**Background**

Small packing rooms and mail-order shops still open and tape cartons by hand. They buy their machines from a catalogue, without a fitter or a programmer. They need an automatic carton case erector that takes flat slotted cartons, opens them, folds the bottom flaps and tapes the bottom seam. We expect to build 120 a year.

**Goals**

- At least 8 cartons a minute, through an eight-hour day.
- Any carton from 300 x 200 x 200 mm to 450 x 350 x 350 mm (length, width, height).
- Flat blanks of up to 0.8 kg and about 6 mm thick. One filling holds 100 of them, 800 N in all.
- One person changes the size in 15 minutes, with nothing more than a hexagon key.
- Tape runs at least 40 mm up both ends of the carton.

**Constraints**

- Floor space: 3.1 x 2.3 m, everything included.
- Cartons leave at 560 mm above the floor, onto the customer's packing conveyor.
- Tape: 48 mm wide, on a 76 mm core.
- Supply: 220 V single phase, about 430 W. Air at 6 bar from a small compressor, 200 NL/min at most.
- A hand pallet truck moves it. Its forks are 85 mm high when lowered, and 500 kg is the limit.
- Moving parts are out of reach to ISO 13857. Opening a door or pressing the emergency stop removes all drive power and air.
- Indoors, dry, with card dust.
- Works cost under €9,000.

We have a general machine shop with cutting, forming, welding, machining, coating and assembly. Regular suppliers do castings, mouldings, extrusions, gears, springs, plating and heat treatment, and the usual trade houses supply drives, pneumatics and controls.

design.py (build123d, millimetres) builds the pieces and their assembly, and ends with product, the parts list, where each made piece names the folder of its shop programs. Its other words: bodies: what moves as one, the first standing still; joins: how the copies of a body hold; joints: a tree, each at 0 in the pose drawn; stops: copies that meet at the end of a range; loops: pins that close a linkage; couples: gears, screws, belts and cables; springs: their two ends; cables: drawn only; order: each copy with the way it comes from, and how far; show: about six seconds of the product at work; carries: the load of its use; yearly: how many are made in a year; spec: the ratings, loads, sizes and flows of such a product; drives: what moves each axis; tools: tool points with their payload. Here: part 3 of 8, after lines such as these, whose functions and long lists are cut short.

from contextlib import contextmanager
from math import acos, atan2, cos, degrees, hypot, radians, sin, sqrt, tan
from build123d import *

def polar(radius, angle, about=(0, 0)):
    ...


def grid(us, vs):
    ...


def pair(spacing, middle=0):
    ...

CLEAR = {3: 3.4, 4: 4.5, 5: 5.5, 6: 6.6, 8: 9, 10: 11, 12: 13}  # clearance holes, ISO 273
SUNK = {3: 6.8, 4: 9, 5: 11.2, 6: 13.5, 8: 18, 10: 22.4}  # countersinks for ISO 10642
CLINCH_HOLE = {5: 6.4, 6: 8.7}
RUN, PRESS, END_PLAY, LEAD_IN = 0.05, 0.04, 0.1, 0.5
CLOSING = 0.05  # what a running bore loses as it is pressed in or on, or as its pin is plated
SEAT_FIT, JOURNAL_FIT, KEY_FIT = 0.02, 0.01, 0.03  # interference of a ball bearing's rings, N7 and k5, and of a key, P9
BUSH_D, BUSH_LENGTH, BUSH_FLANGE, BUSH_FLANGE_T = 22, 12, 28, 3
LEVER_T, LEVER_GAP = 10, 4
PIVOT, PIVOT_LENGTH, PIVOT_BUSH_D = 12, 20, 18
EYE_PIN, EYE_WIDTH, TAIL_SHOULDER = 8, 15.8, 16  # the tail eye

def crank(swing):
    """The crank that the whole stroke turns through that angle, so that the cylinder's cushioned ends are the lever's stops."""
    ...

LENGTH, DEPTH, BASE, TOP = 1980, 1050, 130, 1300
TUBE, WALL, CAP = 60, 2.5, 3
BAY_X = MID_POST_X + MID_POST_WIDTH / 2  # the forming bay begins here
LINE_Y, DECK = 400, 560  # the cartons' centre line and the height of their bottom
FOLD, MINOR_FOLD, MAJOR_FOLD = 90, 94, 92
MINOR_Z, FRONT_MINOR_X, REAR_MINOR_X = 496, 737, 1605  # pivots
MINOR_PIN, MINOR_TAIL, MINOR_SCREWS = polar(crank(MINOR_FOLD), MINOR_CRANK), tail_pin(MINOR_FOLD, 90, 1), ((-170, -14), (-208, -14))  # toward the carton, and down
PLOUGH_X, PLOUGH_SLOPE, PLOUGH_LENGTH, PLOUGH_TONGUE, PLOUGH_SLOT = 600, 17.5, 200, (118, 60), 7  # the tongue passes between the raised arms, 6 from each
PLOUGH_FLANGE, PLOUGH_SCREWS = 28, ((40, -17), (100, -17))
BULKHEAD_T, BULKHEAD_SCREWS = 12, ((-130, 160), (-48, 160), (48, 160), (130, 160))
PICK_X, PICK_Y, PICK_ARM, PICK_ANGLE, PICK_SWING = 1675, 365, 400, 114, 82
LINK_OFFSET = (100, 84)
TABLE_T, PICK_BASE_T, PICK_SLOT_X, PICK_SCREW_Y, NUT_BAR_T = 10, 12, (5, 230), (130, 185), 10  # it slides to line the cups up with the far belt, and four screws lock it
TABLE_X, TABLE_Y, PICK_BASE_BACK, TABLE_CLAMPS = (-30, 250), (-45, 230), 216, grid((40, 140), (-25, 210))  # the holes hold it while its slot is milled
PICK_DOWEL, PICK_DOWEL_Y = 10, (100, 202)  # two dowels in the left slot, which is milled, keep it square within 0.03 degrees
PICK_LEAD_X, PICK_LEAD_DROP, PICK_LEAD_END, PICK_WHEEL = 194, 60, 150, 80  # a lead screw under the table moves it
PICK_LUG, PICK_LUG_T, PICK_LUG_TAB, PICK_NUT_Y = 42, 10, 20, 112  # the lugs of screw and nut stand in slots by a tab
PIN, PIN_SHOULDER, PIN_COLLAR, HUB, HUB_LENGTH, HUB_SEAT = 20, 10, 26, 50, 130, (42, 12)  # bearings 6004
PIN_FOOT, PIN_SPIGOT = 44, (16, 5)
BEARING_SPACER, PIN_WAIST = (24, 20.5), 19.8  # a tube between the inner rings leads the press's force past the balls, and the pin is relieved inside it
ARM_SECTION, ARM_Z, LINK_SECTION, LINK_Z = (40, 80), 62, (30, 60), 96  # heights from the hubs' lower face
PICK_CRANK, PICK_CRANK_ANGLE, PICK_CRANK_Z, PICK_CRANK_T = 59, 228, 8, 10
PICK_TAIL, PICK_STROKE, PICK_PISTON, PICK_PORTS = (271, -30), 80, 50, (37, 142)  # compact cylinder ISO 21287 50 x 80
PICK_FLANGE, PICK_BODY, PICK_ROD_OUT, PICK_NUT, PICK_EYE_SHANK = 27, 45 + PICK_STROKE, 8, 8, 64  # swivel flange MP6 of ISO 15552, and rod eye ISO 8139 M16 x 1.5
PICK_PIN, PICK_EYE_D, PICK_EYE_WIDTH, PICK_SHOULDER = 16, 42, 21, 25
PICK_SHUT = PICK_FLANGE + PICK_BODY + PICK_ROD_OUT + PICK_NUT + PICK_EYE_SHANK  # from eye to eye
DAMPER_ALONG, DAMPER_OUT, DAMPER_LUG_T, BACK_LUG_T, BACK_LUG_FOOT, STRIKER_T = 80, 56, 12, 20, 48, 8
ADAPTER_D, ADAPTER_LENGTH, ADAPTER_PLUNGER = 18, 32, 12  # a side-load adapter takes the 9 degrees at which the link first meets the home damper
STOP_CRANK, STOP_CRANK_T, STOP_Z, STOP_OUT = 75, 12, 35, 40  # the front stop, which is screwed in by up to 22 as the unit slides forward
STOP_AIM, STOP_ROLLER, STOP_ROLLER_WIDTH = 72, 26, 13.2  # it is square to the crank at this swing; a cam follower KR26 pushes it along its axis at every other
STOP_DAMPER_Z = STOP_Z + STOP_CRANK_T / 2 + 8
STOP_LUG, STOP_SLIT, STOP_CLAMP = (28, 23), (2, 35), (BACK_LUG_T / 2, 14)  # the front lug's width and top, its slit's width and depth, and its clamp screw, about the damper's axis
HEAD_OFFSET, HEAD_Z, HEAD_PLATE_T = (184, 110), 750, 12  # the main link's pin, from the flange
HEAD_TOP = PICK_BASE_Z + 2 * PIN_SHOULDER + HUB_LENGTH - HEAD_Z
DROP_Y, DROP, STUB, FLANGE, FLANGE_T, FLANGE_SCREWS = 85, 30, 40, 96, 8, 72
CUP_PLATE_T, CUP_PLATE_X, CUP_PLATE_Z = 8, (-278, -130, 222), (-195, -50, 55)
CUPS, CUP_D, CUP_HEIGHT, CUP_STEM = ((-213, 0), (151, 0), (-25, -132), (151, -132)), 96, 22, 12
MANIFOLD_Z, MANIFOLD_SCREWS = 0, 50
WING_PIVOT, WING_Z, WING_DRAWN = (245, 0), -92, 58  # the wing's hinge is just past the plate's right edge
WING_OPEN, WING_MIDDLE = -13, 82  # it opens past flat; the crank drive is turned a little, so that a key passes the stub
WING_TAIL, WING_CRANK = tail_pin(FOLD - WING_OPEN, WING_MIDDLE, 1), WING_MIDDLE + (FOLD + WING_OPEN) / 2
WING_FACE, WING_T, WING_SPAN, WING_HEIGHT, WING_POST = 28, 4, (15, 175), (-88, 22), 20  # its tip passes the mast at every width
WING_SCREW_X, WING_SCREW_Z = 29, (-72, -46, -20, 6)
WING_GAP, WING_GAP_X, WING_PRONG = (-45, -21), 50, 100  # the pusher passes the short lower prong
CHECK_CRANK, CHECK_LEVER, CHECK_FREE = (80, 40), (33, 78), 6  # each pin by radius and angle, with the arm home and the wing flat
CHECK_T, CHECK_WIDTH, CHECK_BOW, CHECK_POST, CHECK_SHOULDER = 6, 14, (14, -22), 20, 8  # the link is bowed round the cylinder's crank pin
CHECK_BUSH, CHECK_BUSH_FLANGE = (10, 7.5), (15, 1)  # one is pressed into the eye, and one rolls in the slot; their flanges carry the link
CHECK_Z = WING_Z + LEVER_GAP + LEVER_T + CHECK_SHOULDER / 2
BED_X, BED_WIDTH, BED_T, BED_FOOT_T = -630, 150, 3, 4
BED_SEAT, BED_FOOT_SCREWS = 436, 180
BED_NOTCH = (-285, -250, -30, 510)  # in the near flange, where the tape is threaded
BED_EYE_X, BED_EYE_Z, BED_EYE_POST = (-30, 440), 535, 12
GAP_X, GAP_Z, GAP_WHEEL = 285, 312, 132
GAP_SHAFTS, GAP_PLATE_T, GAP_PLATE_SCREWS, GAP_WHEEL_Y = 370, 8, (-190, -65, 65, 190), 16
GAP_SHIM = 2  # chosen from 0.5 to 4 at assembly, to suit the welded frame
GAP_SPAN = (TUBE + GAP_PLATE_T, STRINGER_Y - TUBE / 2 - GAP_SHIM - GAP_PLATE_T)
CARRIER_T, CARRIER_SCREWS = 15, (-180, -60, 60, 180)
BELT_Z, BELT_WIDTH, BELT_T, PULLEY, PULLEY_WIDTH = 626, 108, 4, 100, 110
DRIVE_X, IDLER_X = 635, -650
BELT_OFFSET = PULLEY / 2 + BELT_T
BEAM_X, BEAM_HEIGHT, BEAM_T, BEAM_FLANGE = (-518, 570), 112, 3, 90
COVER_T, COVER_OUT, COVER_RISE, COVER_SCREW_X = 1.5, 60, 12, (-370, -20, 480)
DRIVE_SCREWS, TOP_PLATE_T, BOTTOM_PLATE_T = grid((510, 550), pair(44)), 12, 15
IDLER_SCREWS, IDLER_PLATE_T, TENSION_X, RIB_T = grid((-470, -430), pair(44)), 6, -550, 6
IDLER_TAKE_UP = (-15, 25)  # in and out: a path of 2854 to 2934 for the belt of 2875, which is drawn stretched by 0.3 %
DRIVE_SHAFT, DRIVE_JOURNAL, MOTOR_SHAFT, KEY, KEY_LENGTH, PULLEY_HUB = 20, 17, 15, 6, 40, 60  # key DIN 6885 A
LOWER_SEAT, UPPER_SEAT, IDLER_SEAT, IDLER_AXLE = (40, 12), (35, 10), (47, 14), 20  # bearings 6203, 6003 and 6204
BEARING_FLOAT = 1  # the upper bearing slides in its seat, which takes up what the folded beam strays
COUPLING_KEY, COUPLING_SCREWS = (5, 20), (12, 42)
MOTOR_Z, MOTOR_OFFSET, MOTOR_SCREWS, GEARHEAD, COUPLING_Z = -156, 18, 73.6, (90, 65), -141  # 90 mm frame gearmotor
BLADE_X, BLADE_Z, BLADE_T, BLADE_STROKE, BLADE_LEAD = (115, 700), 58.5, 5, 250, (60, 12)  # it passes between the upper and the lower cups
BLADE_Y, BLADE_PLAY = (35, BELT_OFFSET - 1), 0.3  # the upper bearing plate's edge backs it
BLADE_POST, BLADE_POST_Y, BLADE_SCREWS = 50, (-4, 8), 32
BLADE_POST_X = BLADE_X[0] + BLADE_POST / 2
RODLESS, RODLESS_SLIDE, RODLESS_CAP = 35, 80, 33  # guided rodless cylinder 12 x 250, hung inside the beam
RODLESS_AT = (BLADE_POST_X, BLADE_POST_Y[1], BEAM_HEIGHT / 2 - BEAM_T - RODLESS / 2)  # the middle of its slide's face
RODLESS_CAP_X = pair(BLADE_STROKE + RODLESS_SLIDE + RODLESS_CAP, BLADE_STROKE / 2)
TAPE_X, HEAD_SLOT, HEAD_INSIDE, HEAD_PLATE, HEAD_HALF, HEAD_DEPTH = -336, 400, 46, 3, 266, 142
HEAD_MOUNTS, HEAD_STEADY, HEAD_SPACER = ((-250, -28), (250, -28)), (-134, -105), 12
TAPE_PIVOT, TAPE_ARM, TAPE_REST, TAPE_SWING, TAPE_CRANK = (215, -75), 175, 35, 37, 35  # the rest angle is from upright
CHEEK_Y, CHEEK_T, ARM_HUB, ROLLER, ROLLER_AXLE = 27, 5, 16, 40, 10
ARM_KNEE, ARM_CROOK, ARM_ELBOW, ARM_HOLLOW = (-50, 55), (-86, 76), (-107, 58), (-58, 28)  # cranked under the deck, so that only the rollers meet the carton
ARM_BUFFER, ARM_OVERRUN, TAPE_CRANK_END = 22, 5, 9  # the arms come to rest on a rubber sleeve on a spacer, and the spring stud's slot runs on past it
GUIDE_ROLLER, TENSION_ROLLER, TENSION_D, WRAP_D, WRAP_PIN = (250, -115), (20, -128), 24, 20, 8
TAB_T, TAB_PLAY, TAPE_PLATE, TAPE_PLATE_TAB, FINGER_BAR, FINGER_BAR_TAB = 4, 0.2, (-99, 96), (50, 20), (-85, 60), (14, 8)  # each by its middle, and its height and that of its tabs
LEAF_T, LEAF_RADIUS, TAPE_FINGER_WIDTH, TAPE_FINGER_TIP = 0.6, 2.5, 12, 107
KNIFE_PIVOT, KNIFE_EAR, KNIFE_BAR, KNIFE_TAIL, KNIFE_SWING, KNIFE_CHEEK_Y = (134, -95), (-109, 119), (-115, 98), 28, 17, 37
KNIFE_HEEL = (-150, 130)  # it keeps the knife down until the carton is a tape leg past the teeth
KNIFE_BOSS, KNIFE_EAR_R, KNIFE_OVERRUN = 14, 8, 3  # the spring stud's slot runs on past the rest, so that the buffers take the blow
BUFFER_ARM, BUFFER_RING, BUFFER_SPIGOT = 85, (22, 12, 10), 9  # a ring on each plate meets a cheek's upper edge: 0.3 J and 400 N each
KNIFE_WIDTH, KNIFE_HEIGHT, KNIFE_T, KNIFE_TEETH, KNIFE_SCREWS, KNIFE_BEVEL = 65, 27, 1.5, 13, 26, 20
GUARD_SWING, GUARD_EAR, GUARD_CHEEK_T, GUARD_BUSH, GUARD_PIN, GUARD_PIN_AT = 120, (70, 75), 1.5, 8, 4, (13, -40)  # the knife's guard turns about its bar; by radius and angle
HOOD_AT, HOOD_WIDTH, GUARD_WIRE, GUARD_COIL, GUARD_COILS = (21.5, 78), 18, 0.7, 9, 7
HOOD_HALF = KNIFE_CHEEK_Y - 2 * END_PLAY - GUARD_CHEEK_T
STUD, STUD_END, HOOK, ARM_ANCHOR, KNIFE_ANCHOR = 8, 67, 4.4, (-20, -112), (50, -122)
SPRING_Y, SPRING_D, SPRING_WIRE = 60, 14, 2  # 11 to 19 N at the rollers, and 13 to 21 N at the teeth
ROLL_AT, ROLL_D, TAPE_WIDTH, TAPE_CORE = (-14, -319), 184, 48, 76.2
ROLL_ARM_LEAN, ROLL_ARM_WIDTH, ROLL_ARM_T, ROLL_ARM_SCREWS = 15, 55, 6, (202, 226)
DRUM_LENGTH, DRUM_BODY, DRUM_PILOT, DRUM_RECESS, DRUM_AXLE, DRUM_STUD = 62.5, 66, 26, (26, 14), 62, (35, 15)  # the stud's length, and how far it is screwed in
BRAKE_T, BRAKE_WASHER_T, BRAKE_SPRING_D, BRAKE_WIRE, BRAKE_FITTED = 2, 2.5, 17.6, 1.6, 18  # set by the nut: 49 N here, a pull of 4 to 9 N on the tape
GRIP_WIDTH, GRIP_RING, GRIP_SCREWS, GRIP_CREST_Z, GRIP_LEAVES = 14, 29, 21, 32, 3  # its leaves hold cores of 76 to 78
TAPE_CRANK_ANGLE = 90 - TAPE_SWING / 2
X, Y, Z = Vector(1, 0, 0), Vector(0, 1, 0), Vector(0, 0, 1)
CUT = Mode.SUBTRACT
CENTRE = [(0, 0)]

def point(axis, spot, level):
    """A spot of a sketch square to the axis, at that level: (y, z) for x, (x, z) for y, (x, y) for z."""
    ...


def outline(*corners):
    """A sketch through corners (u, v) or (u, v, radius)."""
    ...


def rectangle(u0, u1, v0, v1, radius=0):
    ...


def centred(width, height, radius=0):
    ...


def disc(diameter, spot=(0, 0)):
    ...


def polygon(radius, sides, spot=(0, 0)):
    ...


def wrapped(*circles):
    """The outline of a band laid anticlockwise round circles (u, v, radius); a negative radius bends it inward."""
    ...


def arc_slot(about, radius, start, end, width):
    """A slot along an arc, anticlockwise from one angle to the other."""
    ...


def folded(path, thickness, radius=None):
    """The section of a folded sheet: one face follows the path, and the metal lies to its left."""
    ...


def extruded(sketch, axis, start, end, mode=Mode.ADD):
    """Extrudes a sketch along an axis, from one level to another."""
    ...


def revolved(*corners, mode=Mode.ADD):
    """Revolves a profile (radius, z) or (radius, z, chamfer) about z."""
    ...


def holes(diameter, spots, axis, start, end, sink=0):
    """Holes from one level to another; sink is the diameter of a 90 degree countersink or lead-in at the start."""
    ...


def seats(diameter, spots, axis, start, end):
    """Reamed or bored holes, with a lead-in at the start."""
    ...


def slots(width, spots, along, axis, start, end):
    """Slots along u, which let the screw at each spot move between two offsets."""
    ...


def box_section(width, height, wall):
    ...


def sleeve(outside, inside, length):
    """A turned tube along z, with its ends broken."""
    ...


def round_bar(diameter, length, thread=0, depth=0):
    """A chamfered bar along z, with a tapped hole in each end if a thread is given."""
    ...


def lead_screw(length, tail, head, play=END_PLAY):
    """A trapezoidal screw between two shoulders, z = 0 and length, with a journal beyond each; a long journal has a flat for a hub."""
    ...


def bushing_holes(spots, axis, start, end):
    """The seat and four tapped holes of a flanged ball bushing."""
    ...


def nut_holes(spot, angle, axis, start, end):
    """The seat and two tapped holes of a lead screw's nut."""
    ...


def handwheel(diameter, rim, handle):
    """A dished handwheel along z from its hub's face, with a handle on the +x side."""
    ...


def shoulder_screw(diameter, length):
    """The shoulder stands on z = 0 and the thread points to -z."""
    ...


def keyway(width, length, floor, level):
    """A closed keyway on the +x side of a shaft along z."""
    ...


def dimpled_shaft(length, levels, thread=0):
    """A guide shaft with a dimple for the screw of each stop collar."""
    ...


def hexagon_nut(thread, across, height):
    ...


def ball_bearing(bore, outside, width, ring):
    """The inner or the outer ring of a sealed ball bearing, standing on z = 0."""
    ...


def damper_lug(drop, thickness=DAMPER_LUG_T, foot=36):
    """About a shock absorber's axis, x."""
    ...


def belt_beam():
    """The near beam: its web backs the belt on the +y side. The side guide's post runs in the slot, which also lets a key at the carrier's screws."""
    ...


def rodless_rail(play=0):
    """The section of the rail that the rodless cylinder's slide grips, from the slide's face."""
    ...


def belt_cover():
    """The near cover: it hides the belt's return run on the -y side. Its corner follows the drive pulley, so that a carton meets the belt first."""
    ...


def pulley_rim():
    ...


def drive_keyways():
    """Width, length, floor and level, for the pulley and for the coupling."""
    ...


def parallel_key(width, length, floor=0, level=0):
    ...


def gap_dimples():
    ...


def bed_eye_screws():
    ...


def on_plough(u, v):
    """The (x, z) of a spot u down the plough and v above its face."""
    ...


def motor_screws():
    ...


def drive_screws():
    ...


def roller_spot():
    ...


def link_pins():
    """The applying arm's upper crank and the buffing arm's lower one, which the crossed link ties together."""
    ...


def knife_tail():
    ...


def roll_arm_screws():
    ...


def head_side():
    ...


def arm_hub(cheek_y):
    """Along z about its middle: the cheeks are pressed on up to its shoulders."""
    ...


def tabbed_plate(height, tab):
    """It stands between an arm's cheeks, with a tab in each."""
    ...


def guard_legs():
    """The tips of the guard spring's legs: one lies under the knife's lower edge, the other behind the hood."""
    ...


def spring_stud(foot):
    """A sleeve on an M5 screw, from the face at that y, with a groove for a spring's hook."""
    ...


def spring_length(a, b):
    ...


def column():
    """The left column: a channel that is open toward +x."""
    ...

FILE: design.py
# ---- Pick arm: the base lies about the main link's fixed pin

def make_pick_base():
    end = PICK_TAIL[0] + 20
    with BuildPart() as part:
        extruded(outline((-24, -60, 6), (end, -60, 6), (end, PICK_TAIL[1] + 22, 6), (246, PICK_BASE_BACK, 6), (-24, PICK_BASE_BACK, 6)), "z", -PICK_BASE_T, 0)
        extruded(rectangle(*pair(PICK_LUG_TAB + TAB_PLAY, PICK_LEAD_X), *pair(PICK_LUG_T + TAB_PLAY, PICK_NUT_Y + PICK_LUG_T / 2)), "z", -PICK_BASE_T, 0, CUT)
        holes(PIN_SPIGOT[0], [(0, 0), LINK_OFFSET], "z", -PICK_BASE_T, 0, SUNK[10])
        holes(CLEAR[8], grid(PICK_SLOT_X, PICK_SCREW_Y), "z", -PICK_BASE_T, 0)
        holes(PICK_DOWEL, grid(PICK_SLOT_X[:1], PICK_DOWEL_Y), "z", -PICK_BASE_T, 0)
    return part.part


def make_tail_post():
    height = PIN_SHOULDER + PICK_CRANK_Z + PICK_CRANK_T
    with BuildPart() as part:
        revolved((0, 0), (15, 0, LEAD_IN), (15, height, LEAD_IN), (0, height))
        holes(12, CENTRE, "z", height, 0)
    return part.part


def make_back_lug():
    return damper_lug(PIN_SHOULDER + LINK_Z, BACK_LUG_T, BACK_LUG_FOOT)


def make_front_lug():
    """Its screw shuts the slit on the damper's thread, and takes the same key as the screws that lock the pick unit."""
    (width, top), (slit, depth) = STOP_LUG, STOP_SLIT
    half = width / 2
    with BuildPart() as part:
        extruded(outline((-half, -STOP_DAMPER_Z), (half, -STOP_DAMPER_Z), (half, top, 2), (-half, top, 2)), "x", 0, BACK_LUG_T)
        holes(14, CENTRE, "x", 0, BACK_LUG_T)
        holes(CLEAR[8], [STOP_CLAMP], "y", -half, 0)
        holes(8, [STOP_CLAMP], "y", 0, half)
        extruded(rectangle(*pair(slit), -depth, top + 1), "x", 0, BACK_LUG_T, CUT)
    return part.part


def make_damper():
    with BuildPart() as part:
        revolved((0, 0), (6, 0, LEAD_IN), (6, 8), (7, 8), (7, 76, 1), (0, 76))
    return part.part


def make_damper_nut():
    return hexagon_nut(14, 21, 7)


def make_damper_adapter():
    with BuildPart() as part:
        revolved((0, 0), (ADAPTER_D / 2, 0, 1), (ADAPTER_D / 2, ADAPTER_LENGTH, LEAD_IN), (7, ADAPTER_LENGTH), (7, ADAPTER_PLUNGER), (0, ADAPTER_PLUNGER))
    return part.part


def make_roller_stud():
    """A cam follower's stud, with its collar on z = 0."""
    with BuildPart() as part:
        revolved((0, -23), (5, -23, LEAD_IN), (5, 0), (8.5, 0), (8.5, 0.5), (7, 0.5), (7, STOP_ROLLER_WIDTH - 0.5), (8.5, STOP_ROLLER_WIDTH - 0.5), (8.5, STOP_ROLLER_WIDTH), (0, STOP_ROLLER_WIDTH))
        extruded(polygon(5 / sqrt(3), 6), "z", STOP_ROLLER_WIDTH, STOP_ROLLER_WIDTH - 5, CUT)
    return part.part


def make_stop_roller():
    with BuildPart() as part:
        revolved((7.03, 0.6), (STOP_ROLLER / 2, 0.6, 0.3), (STOP_ROLLER / 2, STOP_ROLLER_WIDTH - 0.6, 0.3), (7.03, STOP_ROLLER_WIDTH - 0.6))
    return part.part


def make_roller_nut():
    return hexagon_nut(10, 16, 5)


def make_pivot_pin():
    """Its spigot locates it, and its broad foot is drawn down on a bare seat by a screw of class 10.9."""
    top, journal, spigot, low = PIN_SHOULDER + HUB_LENGTH, (PIN + JOURNAL_FIT) / 2, (PIN_SPIGOT[0] - PRESS / 2) / 2, -PIN_SPIGOT[1]
    start, end = PIN_SHOULDER + HUB_SEAT[1], top - HUB_SEAT[1]
    with BuildPart() as part:
        revolved((0, low), (spigot, low, LEAD_IN), (spigot, 0), (PIN_FOOT / 2, 0, LEAD_IN), (PIN_FOOT / 2, PIN_SHOULDER - 2, LEAD_IN), (PIN_COLLAR / 2, PIN_SHOULDER - 2),
                 (PIN_COLLAR / 2, PIN_SHOULDER), (journal, PIN_SHOULDER), (journal, start), (PIN_WAIST / 2, start + 1), (PIN_WAIST / 2, end - 1), (journal, end), (journal, top, 1), (0, top))
        holes(10, CENTRE, "z", low, 18)
        holes(8, CENTRE, "z", top, top - 16)
    return part.part


def make_bearing_spacer():
    return sleeve(*BEARING_SPACER, HUB_LENGTH - 2 * HUB_SEAT[1])


def make_pin_cap():
    with BuildPart() as part:
        revolved((CLEAR[8] / 2, 0), (PIN_COLLAR / 2, 0), (PIN_COLLAR / 2, 1), (17, 1), (17, 14, 1), (CLEAR[8] / 2, 14))
    return part.part


def make_pivot_hub():
    with BuildPart() as part:
        extruded(centred(HUB + 2, HUB, 8), "z", 0, HUB_LENGTH)
        holes(25, CENTRE, "z", 0, HUB_LENGTH)
        for end, inward in ((0, 1), (HUB_LENGTH, -1)):
            seats(HUB_SEAT[0] - SEAT_FIT, CENTRE, "z", end, end + inward * HUB_SEAT[1])
            holes(34, CENTRE, "z", end, end + inward * (HUB_SEAT[1] + 1))
    return part.part


def make_main_link():
    with BuildPart() as part:
        extruded(box_section(*ARM_SECTION, 2), "x", HUB / 2 + 1, PICK_ARM - HUB / 2 - 1)
    return part.part


def make_guide_link():
    with BuildPart() as part:
        extruded(box_section(*LINK_SECTION, 2), "x", HUB / 2 + 1, PICK_ARM - HUB / 2 - 1)
    return part.part


def make_striker():
    """It leads the home damper's push into the link's upper and lower wall."""
    with BuildPart() as part:
        extruded(centred(60, LINK_SECTION[1] - 6, 5), "x", 0, STRIKER_T)
    return part.part


def make_pick_crank():
    pin = polar(PICK_CRANK, PICK_CRANK_ANGLE - PICK_ANGLE)
    with BuildPart() as part:
        extruded(wrapped((0, 0, 42), (*pin, 17)) - centred(HUB + 2.2, HUB + 0.2, 8), "z", 0, PICK_CRANK_T)
        holes(12, [pin], "z", PICK_CRANK_T, 0)
    return part.part


def make_stop_crank():
    with BuildPart() as part:
        extruded(wrapped((0, 0, 42), (-45, 0, 14)), "z", *pair(STOP_CRANK_T))
        extruded(wrapped((0, 0, 12), (-STOP_CRANK, 0, 12)), "z", *pair(STOP_CRANK_T))
        extruded(centred(HUB + 2.2, HUB + 0.2, 8), "z", *pair(STOP_CRANK_T), CUT)
        holes(10, [(-STOP_CRANK, 0)], "z", *pair(STOP_CRANK_T))
    return part.part


def make_pick_cylinder():
    face = PICK_FLANGE + PICK_BODY
    with BuildPart() as part:
        extruded(disc(PICK_EYE_D), "z", *pair(PICK_EYE_WIDTH))
        extruded(rectangle(0, PICK_FLANGE, *pair(PICK_EYE_D)), "z", *pair(PICK_EYE_WIDTH))
        extruded(centred(64, 64, 9), "x", PICK_FLANGE - 10, face)
        for port in PICK_PORTS:
            extruded(disc(14, (port, 0)), "z", 32, 44)
        for slot in (-16, 16):
            extruded(centred(5, 6).moved(Pos(-32, slot)), "x", PICK_FLANGE + 10, face - 10, CUT)
        holes(50, CENTRE, "x", PICK_PISTON, PICK_PISTON + 10 + PICK_STROKE)
        holes(20.1, CENTRE, "x", PICK_PISTON, face)
        holes(PICK_PIN, CENTRE, "z", *pair(2 * PICK_EYE_WIDTH))
    return part.part


def make_pick_rod():
    piston, nut = PICK_PISTON - PICK_SHUT, -PICK_EYE_SHANK - PICK_NUT
    with BuildPart() as part:
        extruded(disc(49.9), "x", piston, piston + 10)
        extruded(disc(20), "x", piston + 10, nut)
        extruded(polygon(24 / sqrt(3), 6), "x", nut, -PICK_EYE_SHANK + 8)
        extruded(disc(PICK_EYE_WIDTH - 1), "x", -PICK_EYE_SHANK, -PICK_PIN)
        extruded(disc(PICK_EYE_D), "z", *pair(PICK_EYE_WIDTH))
        holes(PICK_PIN, CENTRE, "z", *pair(2 * PICK_EYE_WIDTH))
    return part.part


def make_eye_washer():
    return sleeve(26, PICK_PIN + 0.1, PICK_SHOULDER - PICK_EYE_WIDTH - 3 * END_PLAY)


def make_eye_screw():
    return shoulder_screw(PICK_PIN, PICK_SHOULDER)


def make_bearing_6004_inner():
    return ball_bearing(PIN, *HUB_SEAT, "inner")


def make_bearing_6004_outer():
    return ball_bearing(PIN, *HUB_SEAT, "outer")


# ---- Cup head

def head_pins():
    return [HEAD_OFFSET, (HEAD_OFFSET[0] + LINK_OFFSET[0], HEAD_OFFSET[1] + LINK_OFFSET[1])]


def make_head_plate():
    main, guide = head_pins()
    with BuildPart() as part:
        extruded(wrapped((0, DROP_Y, 27), (*main, 27), (*guide, 22)), "z", 0, HEAD_PLATE_T)
        holes(PIN_SPIGOT[0], head_pins(), "z", HEAD_PLATE_T, 0, SUNK[10])
    return part.part


def make_drop_post():
    with BuildPart() as part:
        extruded(centred(DROP, DROP), "z", WING_Z, HEAD_TOP)
        holes(4, grid([0], pair(MANIFOLD_SCREWS, MANIFOLD_Z)), "y", DROP / 2, DROP / 2 - 12)
    return part.part


def make_vacuum_manifold():
    """Cups that miss a small blank are shut off here."""
    with BuildPart() as part:
        extruded(centred(24, MANIFOLD_SCREWS + 12, 3), "y", 0, 18)
        holes(CLEAR[4], grid([0], pair(MANIFOLD_SCREWS)), "y", 0, 18)
    return part.part


def make_head_stub():
    return round_bar(STUB, DROP_Y - DROP / 2 + CUP_PLATE_T)


def flange_screws():
    return grid(pair(FLANGE_SCREWS), pair(FLANGE_SCREWS))


def make_head_flange():
    with BuildPart() as part:
        extruded(centred(FLANGE, FLANGE, 10) - disc(STUB + 0.2), "y", 0, FLANGE_T)
        holes(8, flange_screws(), "y", 0, FLANGE_T)
    return part.part


def make_cup_plate():
    (left, neck, right), (bottom, step, top) = CUP_PLATE_X, CUP_PLATE_Z
    with BuildPart() as part:
        extruded(outline((left, top, 3), (left, step, 3), (neck, step, 4), (neck, bottom, 3), (right, bottom, 3), (right, top, 3)), "y", -CUP_PLATE_T, 0)
        holes(STUB + 0.3, CENTRE, "y", -CUP_PLATE_T, 0)
        holes(CLEAR[8], flange_screws(), "y", -CUP_PLATE_T, 0)
        holes(CLEAR[CUP_STEM], CUPS, "y", -CUP_PLATE_T, 0)
    return part.part


def make_suction_cup():
    lip = CUP_D / 2
    with BuildPart() as part:
        revolve(Plane.XZ * outline((2.5, -34), (4, -34), (4, -24), (CUP_STEM / 2, -24), (CUP_STEM / 2, 0), (20, 0), (22, 6, 4), (38, 10, 20), (lip, CUP_HEIGHT - 2), (lip, CUP_HEIGHT),
                                   (lip - 3, CUP_HEIGHT), (35, 14, 18), (10, 10), (9, 13), (2.5, 13)), Axis.Z)
    return part.part


def make_cup_nut():
    return hexagon_nut(CUP_STEM, 18, 6)


def make_wing_bracket():
    post = (-WING_PIVOT[0], DROP_Y)
    with BuildPart() as part:
        extruded(outline((15, -15, 14), (15, 30, 20), (post[0] + 30, post[1] + 22, 10), (post[0] - 22, post[1] + 22, 6), (post[0] - 22, 40, 6), (post[0] + 14, 14, 10), (-15, 14, 6), (-15, -15, 14)), "z", -LEVER_T, 0)
        holes(10, CENTRE, "z", 0, -LEVER_T)
        holes(CLEAR[6], [WING_TAIL], "z", -LEVER_T, 0, SUNK[6])
    return part.part


def make_wing_lever():
    back, pin, check = WING_POST + WING_T - WING_FACE, polar(crank(FOLD - WING_OPEN), WING_CRANK), polar(*CHECK_LEVER)
    with BuildPart() as part:
        extruded(outline((WING_SCREW_X + WING_POST / 2, back), (WING_SCREW_X + WING_POST / 2, 10, 5), (12, 43, 10), (-33, 39, 11), (-12, -17, 14), (12, -15, 8), (WING_SCREW_X - WING_POST / 2 - 2, back)),
                 "z", LEVER_GAP, LEVER_GAP + LEVER_T)
        holes(PIVOT_BUSH_D, CENTRE, "z", LEVER_GAP, LEVER_GAP + LEVER_T)
        holes(8, [pin], "z", LEVER_GAP, LEVER_GAP + LEVER_T)
        holes(6, [check], "z", LEVER_GAP, LEVER_GAP + LEVER_T)
    return part.part


def make_wing_post():
    with BuildPart() as part:
        extruded(centred(WING_POST, WING_POST), "z", *WING_HEIGHT)
        holes(5, grid([0], WING_SCREW_Z), "y", -WING_POST / 2, 3)
    return part.part


def make_wing():
    (root, tip), (foot, top), (low, high) = WING_SPAN, WING_HEIGHT, WING_GAP
    with BuildPart() as part:
        extruded(outline((root, foot, 5), (WING_PRONG, foot, 5), (WING_PRONG, low, 5), (WING_GAP_X, low, 8), (WING_GAP_X, high, 8), (tip, high, 5), (tip, top, 5), (root, top, 5)), "y", 0, WING_T)
        holes(CLEAR[5], grid([WING_SCREW_X], WING_SCREW_Z), "y", 0, WING_T, SUNK[5])
    return part.part


def check_pins(swing, shut):
    """The link's pins on the wing's lever and on the arm's crank, in the head's frame, with the arm swung and the wing shut so far."""
    return Vector(polar(CHECK_LEVER[0], CHECK_LEVER[1] - shut, WING_PIVOT)), Vector(polar(CHECK_CRANK[0], CHECK_CRANK[1] + swing, HEAD_OFFSET))


def check_span(swing, shut):
    lever, arm = check_pins(swing, shut)
    return (arm - lever).length


def make_check_link():
    """Along x from its eye."""
    near, far, r = check_span(0, WING_OPEN) - 3, check_span(CHECK_FREE, FOLD), CHECK_WIDTH / 2
    with BuildPart() as part:
        extruded(wrapped((0, 0, r + 3), (*CHECK_BOW, r)), "z", 0, CHECK_T)
        extruded(wrapped((*CHECK_BOW, r), (near - 20, 0, r)), "z", 0, CHECK_T)
        extruded(wrapped((near - 20, 0, r + 3), (far, 0, r + 3)), "z", 0, CHECK_T)
        holes(CHECK_BUSH[0], CENTRE, "z", 0, CHECK_T)
        slots(CHECK_BUSH[0] + 0.3, CENTRE, (near, far), "z", 0, CHECK_T)
    return part.part


def make_check_bush():
    (outside, length), (flange, thickness) = CHECK_BUSH, CHECK_BUSH_FLANGE
    with BuildPart() as part:
        revolved((EYE_PIN / 2, 0, 0.3), (flange / 2, 0), (flange / 2, thickness), ((outside + PRESS) / 2, thickness), ((outside + PRESS) / 2, length, 0.3), (EYE_PIN / 2, length))
    return part.part


def make_check_post():
    """It hangs on the side of the main link's outer hub, from the crank's upper face."""
    with BuildPart() as part:
        extruded(centred(CHECK_POST, CHECK_POST), "z", 0, HEAD_TOP - PIN_SHOULDER - HUB_LENGTH + 40 - CHECK_Z - CHECK_SHOULDER / 2 - LEVER_T)
    return part.part


def make_check_crank():
    """About the outer hub's axis, with x along the main link."""
    pin = polar(CHECK_CRANK[0], CHECK_CRANK[1] - PICK_ANGLE)
    with BuildPart() as part:
        extruded(wrapped((0, -(HUB + CHECK_POST) / 2, CHECK_POST - 2), (*pin, 10)), "z", -LEVER_T, 0)
        holes(6, [pin], "z", -LEVER_T, 0)
    return part.part


def make_check_screw():
    return shoulder_screw(EYE_PIN, CHECK_SHOULDER)


# ---- Exit bed

def make_bed():
    half, low, shoulder = BED_WIDTH / 2, BED_SEAT + BED_FOOT_T, on_plough(16, -BED_T)
    start, foot, end, top = BED_NOTCH
    with BuildPart() as part:
        extruded(folded([(half, low), (half, DECK), (-half, DECK), (-half, low)], BED_T), "x", BED_X, BAY_X + BULKHEAD_T)
        extruded(outline((PLOUGH_X - 2, DECK), (PLOUGH_X - 2, shoulder[1]), shoulder, on_plough(PLOUGH_LENGTH, -BED_T), (PLOUGH_X + PLOUGH_LENGTH, DECK)), "y", -half, half, CUT)
        holes(CLEAR[5], [on_plough(*spot) for spot in PLOUGH_SCREWS], "y", -half, half)
        extruded(rectangle(*pair(HEAD_SLOT, TAPE_X), *pair(2 * HEAD_INSIDE), 5), "z", DECK - BED_T, DECK, CUT)
        holes(10, grid(BED_EYE_X, [BED_T + BED_EYE_POST + 5.5 - half]), "z", DECK - BED_T, DECK)
        holes(CLEAR[6], [(TAPE_X + u, DECK + v) for u, v in HEAD_MOUNTS], "y", -half, half)
        holes(CLEAR[6], [(FRONT_MINOR_X + u, MINOR_Z - v) for u, v in MINOR_SCREWS], "y", -half, 0)
        holes(CLEAR[3], bed_eye_screws(), "y", -half, 0)
        holes(CLEAR[5], [(TAPE_X + HEAD_STEADY[0], DECK + HEAD_STEADY[1])], "y", -half, 0)
        extruded(outline((foot, low), (end, low), (end, top, 8), (start, top, 8)), "y", -half, BED_T - half, CUT)
    return part.part


def make_plough():
    """About the middle of its upper edge, with x down its slope; the front paddle rises through the slot."""
    half, (root, width) = BED_WIDTH / 2 - BED_T - END_PLAY, PLOUGH_TONGUE
    with BuildPart() as part:
        extruded(folded([(half, -PLOUGH_FLANGE), (half, 0), (-half, 0), (-half, -PLOUGH_FLANGE)], BED_T), "x", 0, root)
        extruded(outline((root, -width / 2), (PLOUGH_LENGTH, -width / 2, 15), (PLOUGH_LENGTH, width / 2, 15), (root, width / 2)), "z", -BED_T, 0)
        extruded(rectangle(root - 4, PLOUGH_LENGTH + 4, *pair(PLOUGH_SLOT), 3), "z", -BED_T, 0, CUT)
        holes(CLINCH_HOLE[5], PLOUGH_SCREWS, "y", -half, half)
    return part.part


def make_eye_spacer():
    return sleeve(7, 3.2, BED_EYE_POST)


def make_bed_foot():
    with BuildPart() as part:
        extruded(rectangle(-22, 7.5, *pair(BED_FOOT_SCREWS + 26), 3), "z", 0, BED_FOOT_T)
        holes(CLEAR[6], grid([0], pair(BED_FOOT_SCREWS)), "z", 0, BED_FOOT_T)
    return part.part


# ---- Belt gap: about the screw's axis, which runs along y

def make_gap_plate():
    half, low = GAP_SHAFTS / 2 + 28, BASE + TUBE / 2 - GAP_Z
    with BuildPart() as part:
        extruded(rectangle(-half, half, low - 22, 28, 10), "y", 0, GAP_PLATE_T)
        for u0, u1 in ((-half + 55, -25), (25, half - 55)):
            extruded(rectangle(u0, u1, low + 30, -12, 15), "y", 0, GAP_PLATE_T, CUT)
        holes(BUSH_D, CENTRE, "y", 0, GAP_PLATE_T)
        holes(CLEAR[8], grid(pair(GAP_SHAFTS), [0]), "y", 0, GAP_PLATE_T)
        holes(CLEAR[6], grid(GAP_PLATE_SCREWS, [low]), "y", 0, GAP_PLATE_T)
    return part.part


def make_gap_shim():
    with BuildPart() as part:
        extruded(centred(2 * GAP_PLATE_SCREWS[-1] + 30, 40, 3), "y", 0, GAP_SHIM)
        holes(CLEAR[6], grid(GAP_PLATE_SCREWS, [0]), "y", 0, GAP_SHIM)
    return part.part


def make_gap_shaft():
    return dimpled_shaft(GAP_SPAN[1] - GAP_SPAN[0], gap_dimples(), 8)


def make_gap_screw():
    return lead_screw(GAP_SPAN[1] - GAP_SPAN[0] - 2 * BUSH_FLANGE_T, GAP_SPAN[0] + BUSH_FLANGE_T - GAP_WHEEL_Y + 33, BUSH_LENGTH + BUSH_FLANGE_T)


def make_gap_handwheel():
    return handwheel(GAP_WHEEL, 22, 25)


def make_belt_carrier():
    half, top = GAP_SHAFTS / 2 + 36, BELT_Z - BEAM_HEIGHT / 2 - GAP_Z
    with BuildPart() as part:
        extruded(outline((-half, -38, 10), (half, -38, 10), (half, 60, 20), (half - 22, top), (22 - half, top), (-half, 60, 20)), "y", *pair(CARRIER_T))
        for u0, u1 in ((55 - half, -22), (22, half - 55)):
            extruded(rectangle(u0, u1, 55, top - 45, 15), "y", *pair(CARRIER_T), CUT)
        bushing_holes(grid(pair(GAP_SHAFTS), [0]), "y", *pair(CARRIER_T))
        nut_holes((0, 0), 0, "y", *pair(CARRIER_T))
        holes(6, grid(CARRIER_SCREWS, [0]), "z", top, top - 16)
    return part.part


# ---- Side belts

def make_near_belt_beam():
    with BuildPart() as part:
        belt_beam()
    return part.part


def make_far_belt_beam():
    with BuildPart() as part:
        belt_beam()
        mirror(about=Plane.XZ, mode=Mode.REPLACE)
    return part.part


def make_near_belt_cover():
    with BuildPart() as part:
        belt_cover()
    return part.part


def make_far_belt_cover():
    with BuildPart() as part:
        belt_cover()
        mirror(about=Plane.XZ, mode=Mode.REPLACE)
    return part.part


def make_cover_post():
    return sleeve(12, CLEAR[5], COVER_RISE)


def make_beam_rib():
    with BuildPart() as part:
        extruded(centred(70, BEAM_HEIGHT - 2 * BEAM_T), "x", 0, RIB_T)
    return part.part


def make_idler_plate():
    """A spanner reaches the jack bolt's head through the window, with the belt tight."""
    (slack, tight), (first, last) = IDLER_TAKE_UP, (IDLER_SCREWS[0][0], IDLER_SCREWS[-1][0])
    with BuildPart() as part:
        extruded(outline((IDLER_X - 30, -40, 30), (last + tight + 14, -40, 5), (last + tight + 14, 40, 5), (IDLER_X - 30, 40, 30)), "z", 0, IDLER_PLATE_T)
        holes(CLEAR[8], [(IDLER_X, 0)], "z", 0, IDLER_PLATE_T)
        holes(CLEAR[6], [(TENSION_X, 0)], "z", 0, IDLER_PLATE_T)
        extruded(rectangle(BEAM_X[0] - 6 + slack, BEAM_X[0] + tight - 2, -24, 24, 4), "z", 0, IDLER_PLATE_T, CUT)
        slots(CLEAR[6], IDLER_SCREWS[:2], (slack, last - first + tight), "z", 0, IDLER_PLATE_T)
    return part.part


def make_tension_block():
    with BuildPart() as part:
        extruded(centred(20, 30), "z", *pair(BEAM_HEIGHT))
        holes(8, CENTRE, "x", 10, -10)
        for end in (-1, 1):
            holes(6, CENTRE, "z", end * BEAM_HEIGHT / 2, end * (BEAM_HEIGHT / 2 - 14))
    return part.part


def make_idler_pulley():
    half, seat, depth = PULLEY_WIDTH / 2, (IDLER_SEAT[0] - SEAT_FIT) / 2, IDLER_SEAT[1]
    with BuildPart() as part:
        revolved((seat, -half, LEAD_IN), *pulley_rim(), (seat, half, LEAD_IN), (seat, half - depth), (20, half - depth), (20, depth - half), (seat, depth - half))
    return part.part


def make_idler_axle():
    half, shoulder, r = BEAM_HEIGHT / 2, PULLEY_WIDTH / 2 - IDLER_SEAT[1], (IDLER_AXLE + JOURNAL_FIT) / 2
    with BuildPart() as part:
        revolved((0, -half), (r, -half, LEAD_IN), (r, -shoulder), (12.5, -shoulder), (12.5, shoulder), (r, shoulder), (r, half, LEAD_IN), (0, half))
        holes(8, CENTRE, "z", -half, 15 - half)
        holes(8, CENTRE, "z", half, half - 15)
    return part.part


def make_drive_pulley():
    half, hub, bore = PULLEY_WIDTH / 2, PULLEY_HUB / 2, DRIVE_SHAFT / 2
    with BuildPart() as part:
        revolved((40, -half, LEAD_IN), *pulley_rim(), (40, half, LEAD_IN), (40, hub), (bore, hub, LEAD_IN), (bore, -hub, LEAD_IN), (40, -hub))
        extruded(rectangle(0, bore + 2.8, *pair(KEY)), "z", -hub, hub, CUT)
    return part.part


def make_drive_shaft():
    half, low, journal, seat = BEAM_HEIGHT / 2, COUPLING_Z + 29, (DRIVE_JOURNAL + JOURNAL_FIT) / 2, (DRIVE_SHAFT + PRESS / 2) / 2
    upper = half - BEARING_FLOAT
    with BuildPart() as part:
        revolved((0, low), (MOTOR_SHAFT / 2, low, LEAD_IN), (MOTOR_SHAFT / 2, -half - 18), (journal, -half - 18, LEAD_IN), (journal, -half), (11.5, -half), (11.5, -PULLEY_HUB / 2),
                 (seat, -PULLEY_HUB / 2), (seat, upper, LEAD_IN), (journal, upper), (journal, upper + UPPER_SEAT[1], LEAD_IN), (0, upper + UPPER_SEAT[1]))
        for sizes in drive_keyways():
            keyway(*sizes)
    return part.part


def make_drive_key():
    with BuildPart() as part:
        parallel_key(KEY, KEY_LENGTH)
    return part.part


def make_coupling_key():
    with BuildPart() as part:
        parallel_key(*COUPLING_KEY)
    return part.part


def make_lower_bearing_plate():
    tail = DRIVE_SCREWS[0][0] - DRIVE_X - 16
    with BuildPart() as part:
        extruded(outline((tail, -48, 8), (34, -48, 20), (34, 48, 20), (tail, 48, 8)), "z", -BOTTOM_PLATE_T, 0)
        seats(LOWER_SEAT[0] - SEAT_FIT, CENTRE, "z", 0, -LOWER_SEAT[1])
        holes(32, CENTRE, "z", 0, -BOTTOM_PLATE_T)
        holes(CLEAR[8], motor_screws(), "z", 0, -BOTTOM_PLATE_T, SUNK[8])
        holes(CLEAR[6], drive_screws(), "z", 0, -BOTTOM_PLATE_T)
    return part.part


def make_upper_bearing_plate():
    tail, half = DRIVE_SCREWS[0][0] - DRIVE_X - 16, BLADE_Y[0] - BLADE_PLAY
    with BuildPart() as part:
        extruded(outline((tail, -half, 8), (40, -half, 20), (40, half, 20), (tail, half, 8)), "z", 0, TOP_PLATE_T)
        seats(UPPER_SEAT[0] + SEAT_FIT, CENTRE, "z", 0, UPPER_SEAT[1])
        holes(28, CENTRE, "z", 0, TOP_PLATE_T)
        holes(CLEAR[6], drive_screws(), "z", TOP_PLATE_T, 0, SUNK[6])
    return part.part


def make_motor_pillar():
    return round_bar(16, -BEAM_HEIGHT / 2 - BOTTOM_PLATE_T - MOTOR_Z, 8, 20)


def make_gearmotor():
    """About its output shaft, hanging under the gearhead's face."""
    side, depth = GEARHEAD
    with BuildPart() as part:
        extruded(rectangle(*pair(side, -MOTOR_OFFSET), *pair(side), 6), "z", -depth, 0)
        extruded(disc(34), "z", 0, 6)
        extruded(disc(side - 3, (-MOTOR_OFFSET, 0)), "z", -depth, -depth - 130)
        extruded(rectangle(-MOTOR_OFFSET - 80, -MOTOR_OFFSET - 38, -26, 26, 4), "z", -depth - 15, -depth - 75)
        holes(MOTOR_SHAFT + RUN, CENTRE, "z", 6, -20)
        holes(8.5, motor_screws(), "z", 0, -depth)
    return part.part


def make_gearmotor_shaft():
    with BuildPart() as part:
        revolved((0, -19.9), (MOTOR_SHAFT / 2, -19.9), (MOTOR_SHAFT / 2, 38, LEAD_IN), (0, 38))
        parallel_key(*COUPLING_KEY, MOTOR_SHAFT / 2 - 3, COUPLING_Z - MOTOR_Z + COUPLING_SCREWS[0])
    return part.part


def make_coupling():
    with BuildPart() as part:
        revolved((MOTOR_SHAFT / 2, 0, LEAD_IN), (20, 0, LEAD_IN), (20, 22), (19, 22), (19, 32), (20, 32), (20, 54, LEAD_IN), (MOTOR_SHAFT / 2, 54, LEAD_IN))
        extruded(rectangle(0, MOTOR_SHAFT / 2 + 2.3, *pair(COUPLING_KEY[0])), "z", 0, 54, CUT)
        holes(6, grid([0], COUPLING_SCREWS), "x", 20, MOTOR_SHAFT / 2 + 2)
    return part.part


def make_side_belt():
    loop = lambda radius: wrapped((IDLER_X, 0, radius), (DRIVE_X, 0, radius))
    with BuildPart() as part:
        extruded(loop(BELT_OFFSET) - loop(PULLEY / 2), "z", *pair(BELT_WIDTH))
    return part.part


def make_bearing_6203_inner():
    return ball_bearing(DRIVE_JOURNAL, *LOWER_SEAT, "inner")


def make_bearing_6203_outer():
    return ball_bearing(DRIVE_JOURNAL, *LOWER_SEAT, "outer")


def make_bearing_6003_inner():
    return ball_bearing(DRIVE_JOURNAL, *UPPER_SEAT, "inner")


def make_bearing_6003_outer():
    return ball_bearing(DRIVE_JOURNAL, *UPPER_SEAT, "outer")


def make_bearing_6204_inner():
    return ball_bearing(IDLER_AXLE, *IDLER_SEAT, "inner")


def make_bearing_6204_outer():
    return ball_bearing(IDLER_AXLE, *IDLER_SEAT, "outer")


# ---- Side guides

def make_side_guide():
    """The near blade; the far one is this one turned over."""
    (tail, tip), (back, face), (run_in, lead_in), ear = BLADE_X, BLADE_Y, BLADE_LEAD, BLADE_POST_Y[0] - 3
    with BuildPart() as part:
        extruded(outline((tail, ear, 4), (tail + BLADE_POST, ear, 4), (tail + BLADE_POST + 20, back, 15), (tip, back, 2), (tip, face - lead_in, 2), (tip - run_in, face, 60), (tail, face, 4)), "z", *pair(BLADE_T))
        holes(CLEAR[5], grid(pair(BLADE_SCREWS, BLADE_POST_X), [sum(BLADE_POST_Y) / 2]), "z", *pair(BLADE_T))
    return part.part


def make_blade_post():
    """About its screws into the cylinder's slide."""
    thickness, top = BLADE_POST_Y[1] - BLADE_POST_Y[0], BLADE_Z - RODLESS_AT[2]
    with BuildPart() as part:
        extruded(centred(BLADE_POST, thickness), "z", -12, top)
        holes(CLEAR[5], grid(pair(BLADE_SCREWS), [0]), "y", *pair(thickness))
        holes(5, grid(pair(BLADE_SCREWS), [0]), "z", top, top - 15)
    return part.part

def make_guide_cylinder():
    """About the middle of its slide's face, which looks toward -y; it is screwed on by its upper or its lower side."""
    ends = pair(BLADE_STROKE + RODLESS_SLIDE, BLADE_STROKE / 2)
    with BuildPart() as part:
        extruded(rectangle(19, RODLESS, *pair(RODLESS), 1), "x", *ends)
        extruded(rodless_rail(), "x", *ends)
        for x in RODLESS_CAP_X:
            extruded(rectangle(0, RODLESS, *pair(RODLESS), 1), "x", *pair(RODLESS_CAP, x))
        for side in (-1, 1):
            holes(5, grid(RODLESS_CAP_X, [RODLESS / 2]), "z", side * RODLESS / 2, side * (RODLESS / 2 - 11))
    return part.part


def make_guide_slide():
    with BuildPart() as part:
        extruded(rectangle(0, 18.5, *pair(RODLESS - 3), 1) - rodless_rail(RUN), "x", *pair(RODLESS_SLIDE))
        holes(5, grid(pair(BLADE_SCREWS), [0]), "y", 0, 10)
    return part.part


# ---- Tape head

def make_near_head_plate():
    with BuildPart() as part:
        head_side()
        holes(CLINCH_HOLE[5], [HEAD_STEADY], "y", 0, HEAD_PLATE)
    return part.part


def make_far_head_plate():
    start, width = 180 - (TAPE_CRANK_ANGLE + 180), STUD + 0.4
    with BuildPart() as part:
        head_side()
        extruded(arc_slot((-TAPE_PIVOT[0], TAPE_PIVOT[1]), TAPE_CRANK, start - TAPE_SWING + 0.3, start + ARM_OVERRUN, width), "y", 0, HEAD_PLATE, CUT)
        extruded(arc_slot(KNIFE_PIVOT, KNIFE_TAIL, 270 - KNIFE_OVERRUN, 270 + KNIFE_SWING - 0.4, width), "y", 0, HEAD_PLATE, CUT)
        holes(CLINCH_HOLE[5], [ARM_ANCHOR, KNIFE_ANCHOR], "y", HEAD_PLATE, 0)
        holes(CLEAR[6], roll_arm_screws(), "y", 0, HEAD_PLATE)
    return part.part


def make_head_spacer():
    return round_bar(HEAD_SPACER - RUN, 2 * HEAD_INSIDE, 6, 16)


def make_tension_axle():
    """Hardened and ground shaft, since the rollers of the clutch run on it."""
    return round_bar(HEAD_SPACER, 2 * HEAD_INSIDE, 6, 16)


def make_head_mount():
    return sleeve(14, CLEAR[6], BED_WIDTH / 2 - BED_T - HEAD_INSIDE - HEAD_PLATE)


def make_guide_roller():
    return sleeve(20, HEAD_SPACER + 2 * CLOSING, 2 * HEAD_INSIDE - 4 * END_PLAY)


def make_tension_roller():
    """Knurled, since it meets the glue; its roller clutch keeps the cut tape from running back."""
    return sleeve(TENSION_D, HEAD_SPACER + RUN, 2 * HEAD_INSIDE - 4 * END_PLAY)


def make_wrap_roller():
    return sleeve(WRAP_D, WRAP_PIN + 2 * RUN, 2 * CHEEK_Y - 4 * END_PLAY)


def make_wrap_pin():
    return round_bar(WRAP_PIN, 65)


def make_tape_plate():
    with BuildPart() as part:
        tabbed_plate(*TAPE_PLATE_TAB)
    return part.part


def make_finger_bar():
    with BuildPart() as part:
        tabbed_plate(*FINGER_BAR_TAB)
        holes(4, CENTRE, "x", TAB_T / 2, -TAB_T / 2)
    return part.part


def make_tape_finger():
    """About the arm's pivot. Its tip holds the cut end of the tape on the plate with 2 N."""
    seat, tip = FINGER_BAR[0] + TAB_T / 2, (TAPE_PLATE[0] + TAB_T / 2, TAPE_FINGER_TIP)
    with BuildPart() as part:
        extruded(folded([tip, (seat, FINGER_BAR[1] + 10), (seat, FINGER_BAR[1] - 6)], LEAF_T, LEAF_RADIUS), "y", *pair(TAPE_FINGER_WIDTH))
        holes(CLEAR[4], [(0, FINGER_BAR[1])], "x", seat, seat + LEAF_T)
    return part.part


def make_arm_cheek():
    cranks = [polar(TAPE_CRANK, TAPE_CRANK_ANGLE + a) for a in (0, 180)]
    with BuildPart() as part:
        extruded(wrapped((0, 0, 15), (*ARM_KNEE, 14), (*ARM_CROOK, -7), (*roller_spot(), 9), (*ARM_ELBOW, 13), (*ARM_HOLLOW, -15)), "y", *pair(CHEEK_T))
        extruded(wrapped(*[(*pin, TAPE_CRANK_END) for pin in cranks]), "y", *pair(CHEEK_T))
        for (u, v), (_, tab) in ((TAPE_PLATE, TAPE_PLATE_TAB), (FINGER_BAR, FINGER_BAR_TAB)):
            extruded(rectangle(*pair(TAB_T + TAB_PLAY, u), *pair(tab + TAB_PLAY, v)), "y", *pair(CHEEK_T), CUT)
        holes(ARM_HUB, CENTRE, "y", *pair(CHEEK_T))
        holes(5, cranks, "y", *pair(CHEEK_T))
        holes(CLEAR[5], [roller_spot()], "y", *pair(CHEEK_T))
        holes(WRAP_PIN, [ARM_ELBOW], "y", *pair(CHEEK_T))
    return part.part


def make_arm_hub():
    return arm_hub(CHEEK_Y)


def make_knife_hub():
    return arm_hub(KNIFE_CHEEK_Y)


def make_arm_buffer():
    return sleeve(ARM_BUFFER, HEAD_SPACER, 2 * HEAD_INSIDE)


def make_roller_axle():
    return round_bar(ROLLER_AXLE - RUN, 2 * CHEEK_Y, 5, 11)


def make_press_roller():
    return sleeve(ROLLER, ROLLER_AXLE, 2 * CHEEK_Y - 4 * END_PLAY)


def make_arm_link():
    with BuildPart() as part:
        extruded(wrapped(*[(*pin, 8) for pin in link_pins()]), "y", 0, 3)
        holes(STUD + 0.2, link_pins(), "y", 0, 3)
    return part.part


def make_link_bush():
    with BuildPart() as part:
        revolved((2.6, 0), (STUD / 2, 0, 0.3), (STUD / 2, 3.4), (6, 3.4), (6, 4.6), (2.6, 4.6))
    return part.part


def make_long_spring_stud():
    return spring_stud(CHEEK_Y + CHEEK_T)


def make_spring_stud():
    return spring_stud(KNIFE_CHEEK_Y + CHEEK_T)


def make_anchor_stud():
    return spring_stud(HEAD_INSIDE + HEAD_PLATE)


def make_arm_spring():
    return sleeve(SPRING_D, SPRING_D - 2 * SPRING_WIRE, spring_length(link_pins()[1], ARM_ANCHOR))


def make_knife_spring():
    return sleeve(SPRING_D, SPRING_D - 2 * SPRING_WIRE, spring_length(knife_tail(), KNIFE_ANCHOR))


def make_knife_cheek():
    """The carton presses the arm down by the ear and then the heel, which stand higher than the teeth."""
    with BuildPart() as part:
        extruded(wrapped((0, 0, KNIFE_BOSS), (*KNIFE_EAR, KNIFE_EAR_R), (*KNIFE_HEEL, KNIFE_EAR_R), (*KNIFE_BAR, 11)), "y", *pair(CHEEK_T))
        extruded(wrapped((0, 0, 12), (0, -KNIFE_TAIL, 8)), "y", *pair(CHEEK_T))
        holes(ARM_HUB, CENTRE, "y", *pair(CHEEK_T))
        holes(5, [(0, -KNIFE_TAIL)], "y", *pair(CHEEK_T))
        holes(CLEAR[5], [KNIFE_BAR], "y", *pair(CHEEK_T))
        holes(GUARD_PIN, [polar(*GUARD_PIN_AT, KNIFE_BAR)], "y", *pair(CHEEK_T))
    return part.part


def make_buffer_stud():
    """From the head plate's inner face; its spigot stands in the plate, and its head keeps the ring on."""
    (_, body, length), spigot, low = BUFFER_RING, BUFFER_SPIGOT / 2 - END_PLAY, LEAD_IN - HEAD_PLATE
    with BuildPart() as part:
        revolved((3, low), (spigot, low, 0.3), (spigot, 0), (body / 2, 0), (body / 2, length), (8, length), (8, length + 1.5, 0.3), (3, length + 1.5))
    return part.part


def make_knife_buffer():
    return sleeve(*BUFFER_RING)


def make_knife_bar():
    half = KNIFE_CHEEK_Y - GUARD_BUSH
    with BuildPart() as part:
        extruded(centred(12, 12), "y", -half, half)
        for end in (-1, 1):
            holes(5, CENTRE, "y", end * half, end * (half - 10))
        holes(5, grid(pair(KNIFE_SCREWS), [0]), "x", 6, -6)
    return part.part


def make_knife():
    """Flat on z = 0 with its teeth toward +y."""
    top, step = KNIFE_HEIGHT - 8, KNIFE_WIDTH / KNIFE_TEETH / 2
    teeth = [(KNIFE_WIDTH / 2 - k * step, top - 3.5 * (1 - k % 2)) for k in range(2 * KNIFE_TEETH + 1)]
    with BuildPart() as part:
        extruded(outline((-KNIFE_WIDTH / 2, -8), (KNIFE_WIDTH / 2, -8), *teeth), "z", 0, KNIFE_T)
        extruded(outline((top, 0), (top, 3), (top - 3 / tan(radians(KNIFE_BEVEL)), 3)), "x", *pair(2 * KNIFE_WIDTH), CUT)
        holes(CLEAR[5], grid(pair(KNIFE_SCREWS), [0]), "z", 0, KNIFE_T)
    return part.part


def make_guard_bush():
    return sleeve(GUARD_BUSH, 5.2, GUARD_BUSH)


def make_guard_cheek():
    """About the knife's bar. The carton's front pushes its ear over, and its bottom holds it down until the tape is cut."""
    radius, angle = GUARD_PIN_AT
    with BuildPart() as part:
        extruded(wrapped((0, 0, 19), (*polar(*GUARD_EAR), 4)), "y", *pair(GUARD_CHEEK_T))
        extruded(arc_slot((0, 0), radius, angle - GUARD_SWING + 0.4, angle - 0.4, GUARD_PIN + 0.2), "y", *pair(GUARD_CHEEK_T), CUT)
        holes(GUARD_BUSH + 0.25, CENTRE, "y", *pair(GUARD_CHEEK_T))
    return part.part


def make_knife_hood():
    """It lies over the teeth whenever no carton is on the head."""
    with BuildPart() as part:
        extruded(centred(HOOD_WIDTH, 2 * HOOD_HALF), "z", 0, GUARD_CHEEK_T)
    return part.part


def make_guard_pin():
    return round_bar(GUARD_PIN, 8)


def make_guard_spring():
    """Along y from its first coil; wound up by 60 degrees as it sits."""
    length = (GUARD_COILS + 1) * GUARD_WIRE
    with BuildPart() as part:
        extruded(disc(GUARD_COIL + 2 * GUARD_WIRE) - disc(GUARD_COIL), "y", 0, length)
        for (reach, angle), level in zip(guard_legs(), (GUARD_WIRE, length - GUARD_WIRE)):
            root = (GUARD_COIL + GUARD_WIRE) / 2
            extrude(Plane(point("y", polar(root, angle), level), Y, point("y", polar(1, angle), 0)) * disc(GUARD_WIRE), reach - root)
    return part.part


def make_roll_arm():
    half, top = ROLL_ARM_WIDTH / 2, ROLL_ARM_SCREWS[1] + 14
    with BuildPart() as part:
        extruded(outline((-half, -half, half - 1), (half, -half, half - 1), (half, top, 5), (-half, top, 5)), "y", 0, ROLL_ARM_T)
        holes(CLEAR[6], CENTRE, "y", 0, ROLL_ARM_T)
        holes(6, grid([0], ROLL_ARM_SCREWS), "y", 0, ROLL_ARM_T)
    return part.part


def grip_screws():
    return [polar(GRIP_SCREWS, 360 / GRIP_LEAVES * k) for k in range(GRIP_LEAVES)]


def make_tape_drum():
    rim, pilot, body, bore = HEAD_INSIDE - ROLL_ARM_T - BRAKE_T - TAPE_WIDTH / 2, TAPE_CORE / 2 - 0.2, DRUM_BODY / 2, PIVOT / 2 + CLOSING
    recess, floor = DRUM_RECESS[0] / 2, DRUM_LENGTH - DRUM_RECESS[1]
    with BuildPart() as part:
        revolved((bore, 0, 0.3), (42, 0, LEAD_IN), (42, rim), (pilot, rim), (pilot, DRUM_PILOT, 2), (body, DRUM_PILOT), (body, DRUM_LENGTH, 1),
                 (recess, DRUM_LENGTH, LEAD_IN), (recess, floor), (bore, floor))
        holes(4, grip_screws(), "z", DRUM_LENGTH, DRUM_LENGTH - 11)
    return part.part


def make_core_spring():
    """It lies on the drum's end. The crest of each leaf presses on the roll's core with 16 N."""
    knee, crest = DRUM_BODY / 2 + 1, sqrt(TAPE_CORE ** 2 - GRIP_WIDTH ** 2) / 2 - 0.2
    with BuildPart() as leaf:
        extruded(folded([(GRIP_SCREWS, DRUM_LENGTH), (knee, DRUM_LENGTH), (crest, GRIP_CREST_Z), (crest - 2, GRIP_CREST_Z - 5)], LEAF_T, LEAF_RADIUS), "y", *pair(GRIP_WIDTH))
    with BuildPart() as part:
        extruded(disc(2 * GRIP_RING) - disc(DRUM_RECESS[0] + 1), "z", DRUM_LENGTH, DRUM_LENGTH + LEAF_T)
        with PolarLocations(0, GRIP_LEAVES):
            add(leaf.part)
        holes(CLEAR[4], grip_screws(), "z", DRUM_LENGTH, DRUM_LENGTH + LEAF_T)
    return part.part


def make_brake_disc():
    return sleeve(50, PIVOT + 0.2, BRAKE_T)


def make_brake_washer():
    with BuildPart() as part:
        extruded(disc(24) - disc(13), "z", 0, BRAKE_WASHER_T)
    return part.part


def make_brake_spring():
    return sleeve(BRAKE_SPRING_D, BRAKE_SPRING_D - 2 * BRAKE_WIRE, BRAKE_FITTED)


def make_spring_washer():
    with BuildPart() as part:
        extruded(disc(18) - disc(6.4), "z", 0, 1.6)
    return part.part


def make_brake_nut():
    with BuildPart() as part:
        add(hexagon_nut(6, 10, 5.2))
        extruded(disc(9.5) - disc(6), "z", 5.2, 7)
    return part.part


def make_drum_axle():
    return round_bar(PIVOT - RUN, DRUM_AXLE, 6, DRUM_STUD[1] + 4)


def make_drum_stud():
    with BuildPart() as part:
        extruded(disc(6), "z", 0, -DRUM_STUD[0])
    return part.part


def make_tape_roll():
    return sleeve(ROLL_D, TAPE_CORE, TAPE_WIDTH)


# ---- Magazine

def make_left_column():
    with BuildPart() as part:
        column()
    return part.part


def make_right_column():
    with BuildPart() as part:
        column()
        mirror(about=Plane.YZ, mode=Mode.REPLACE)
    return part.part
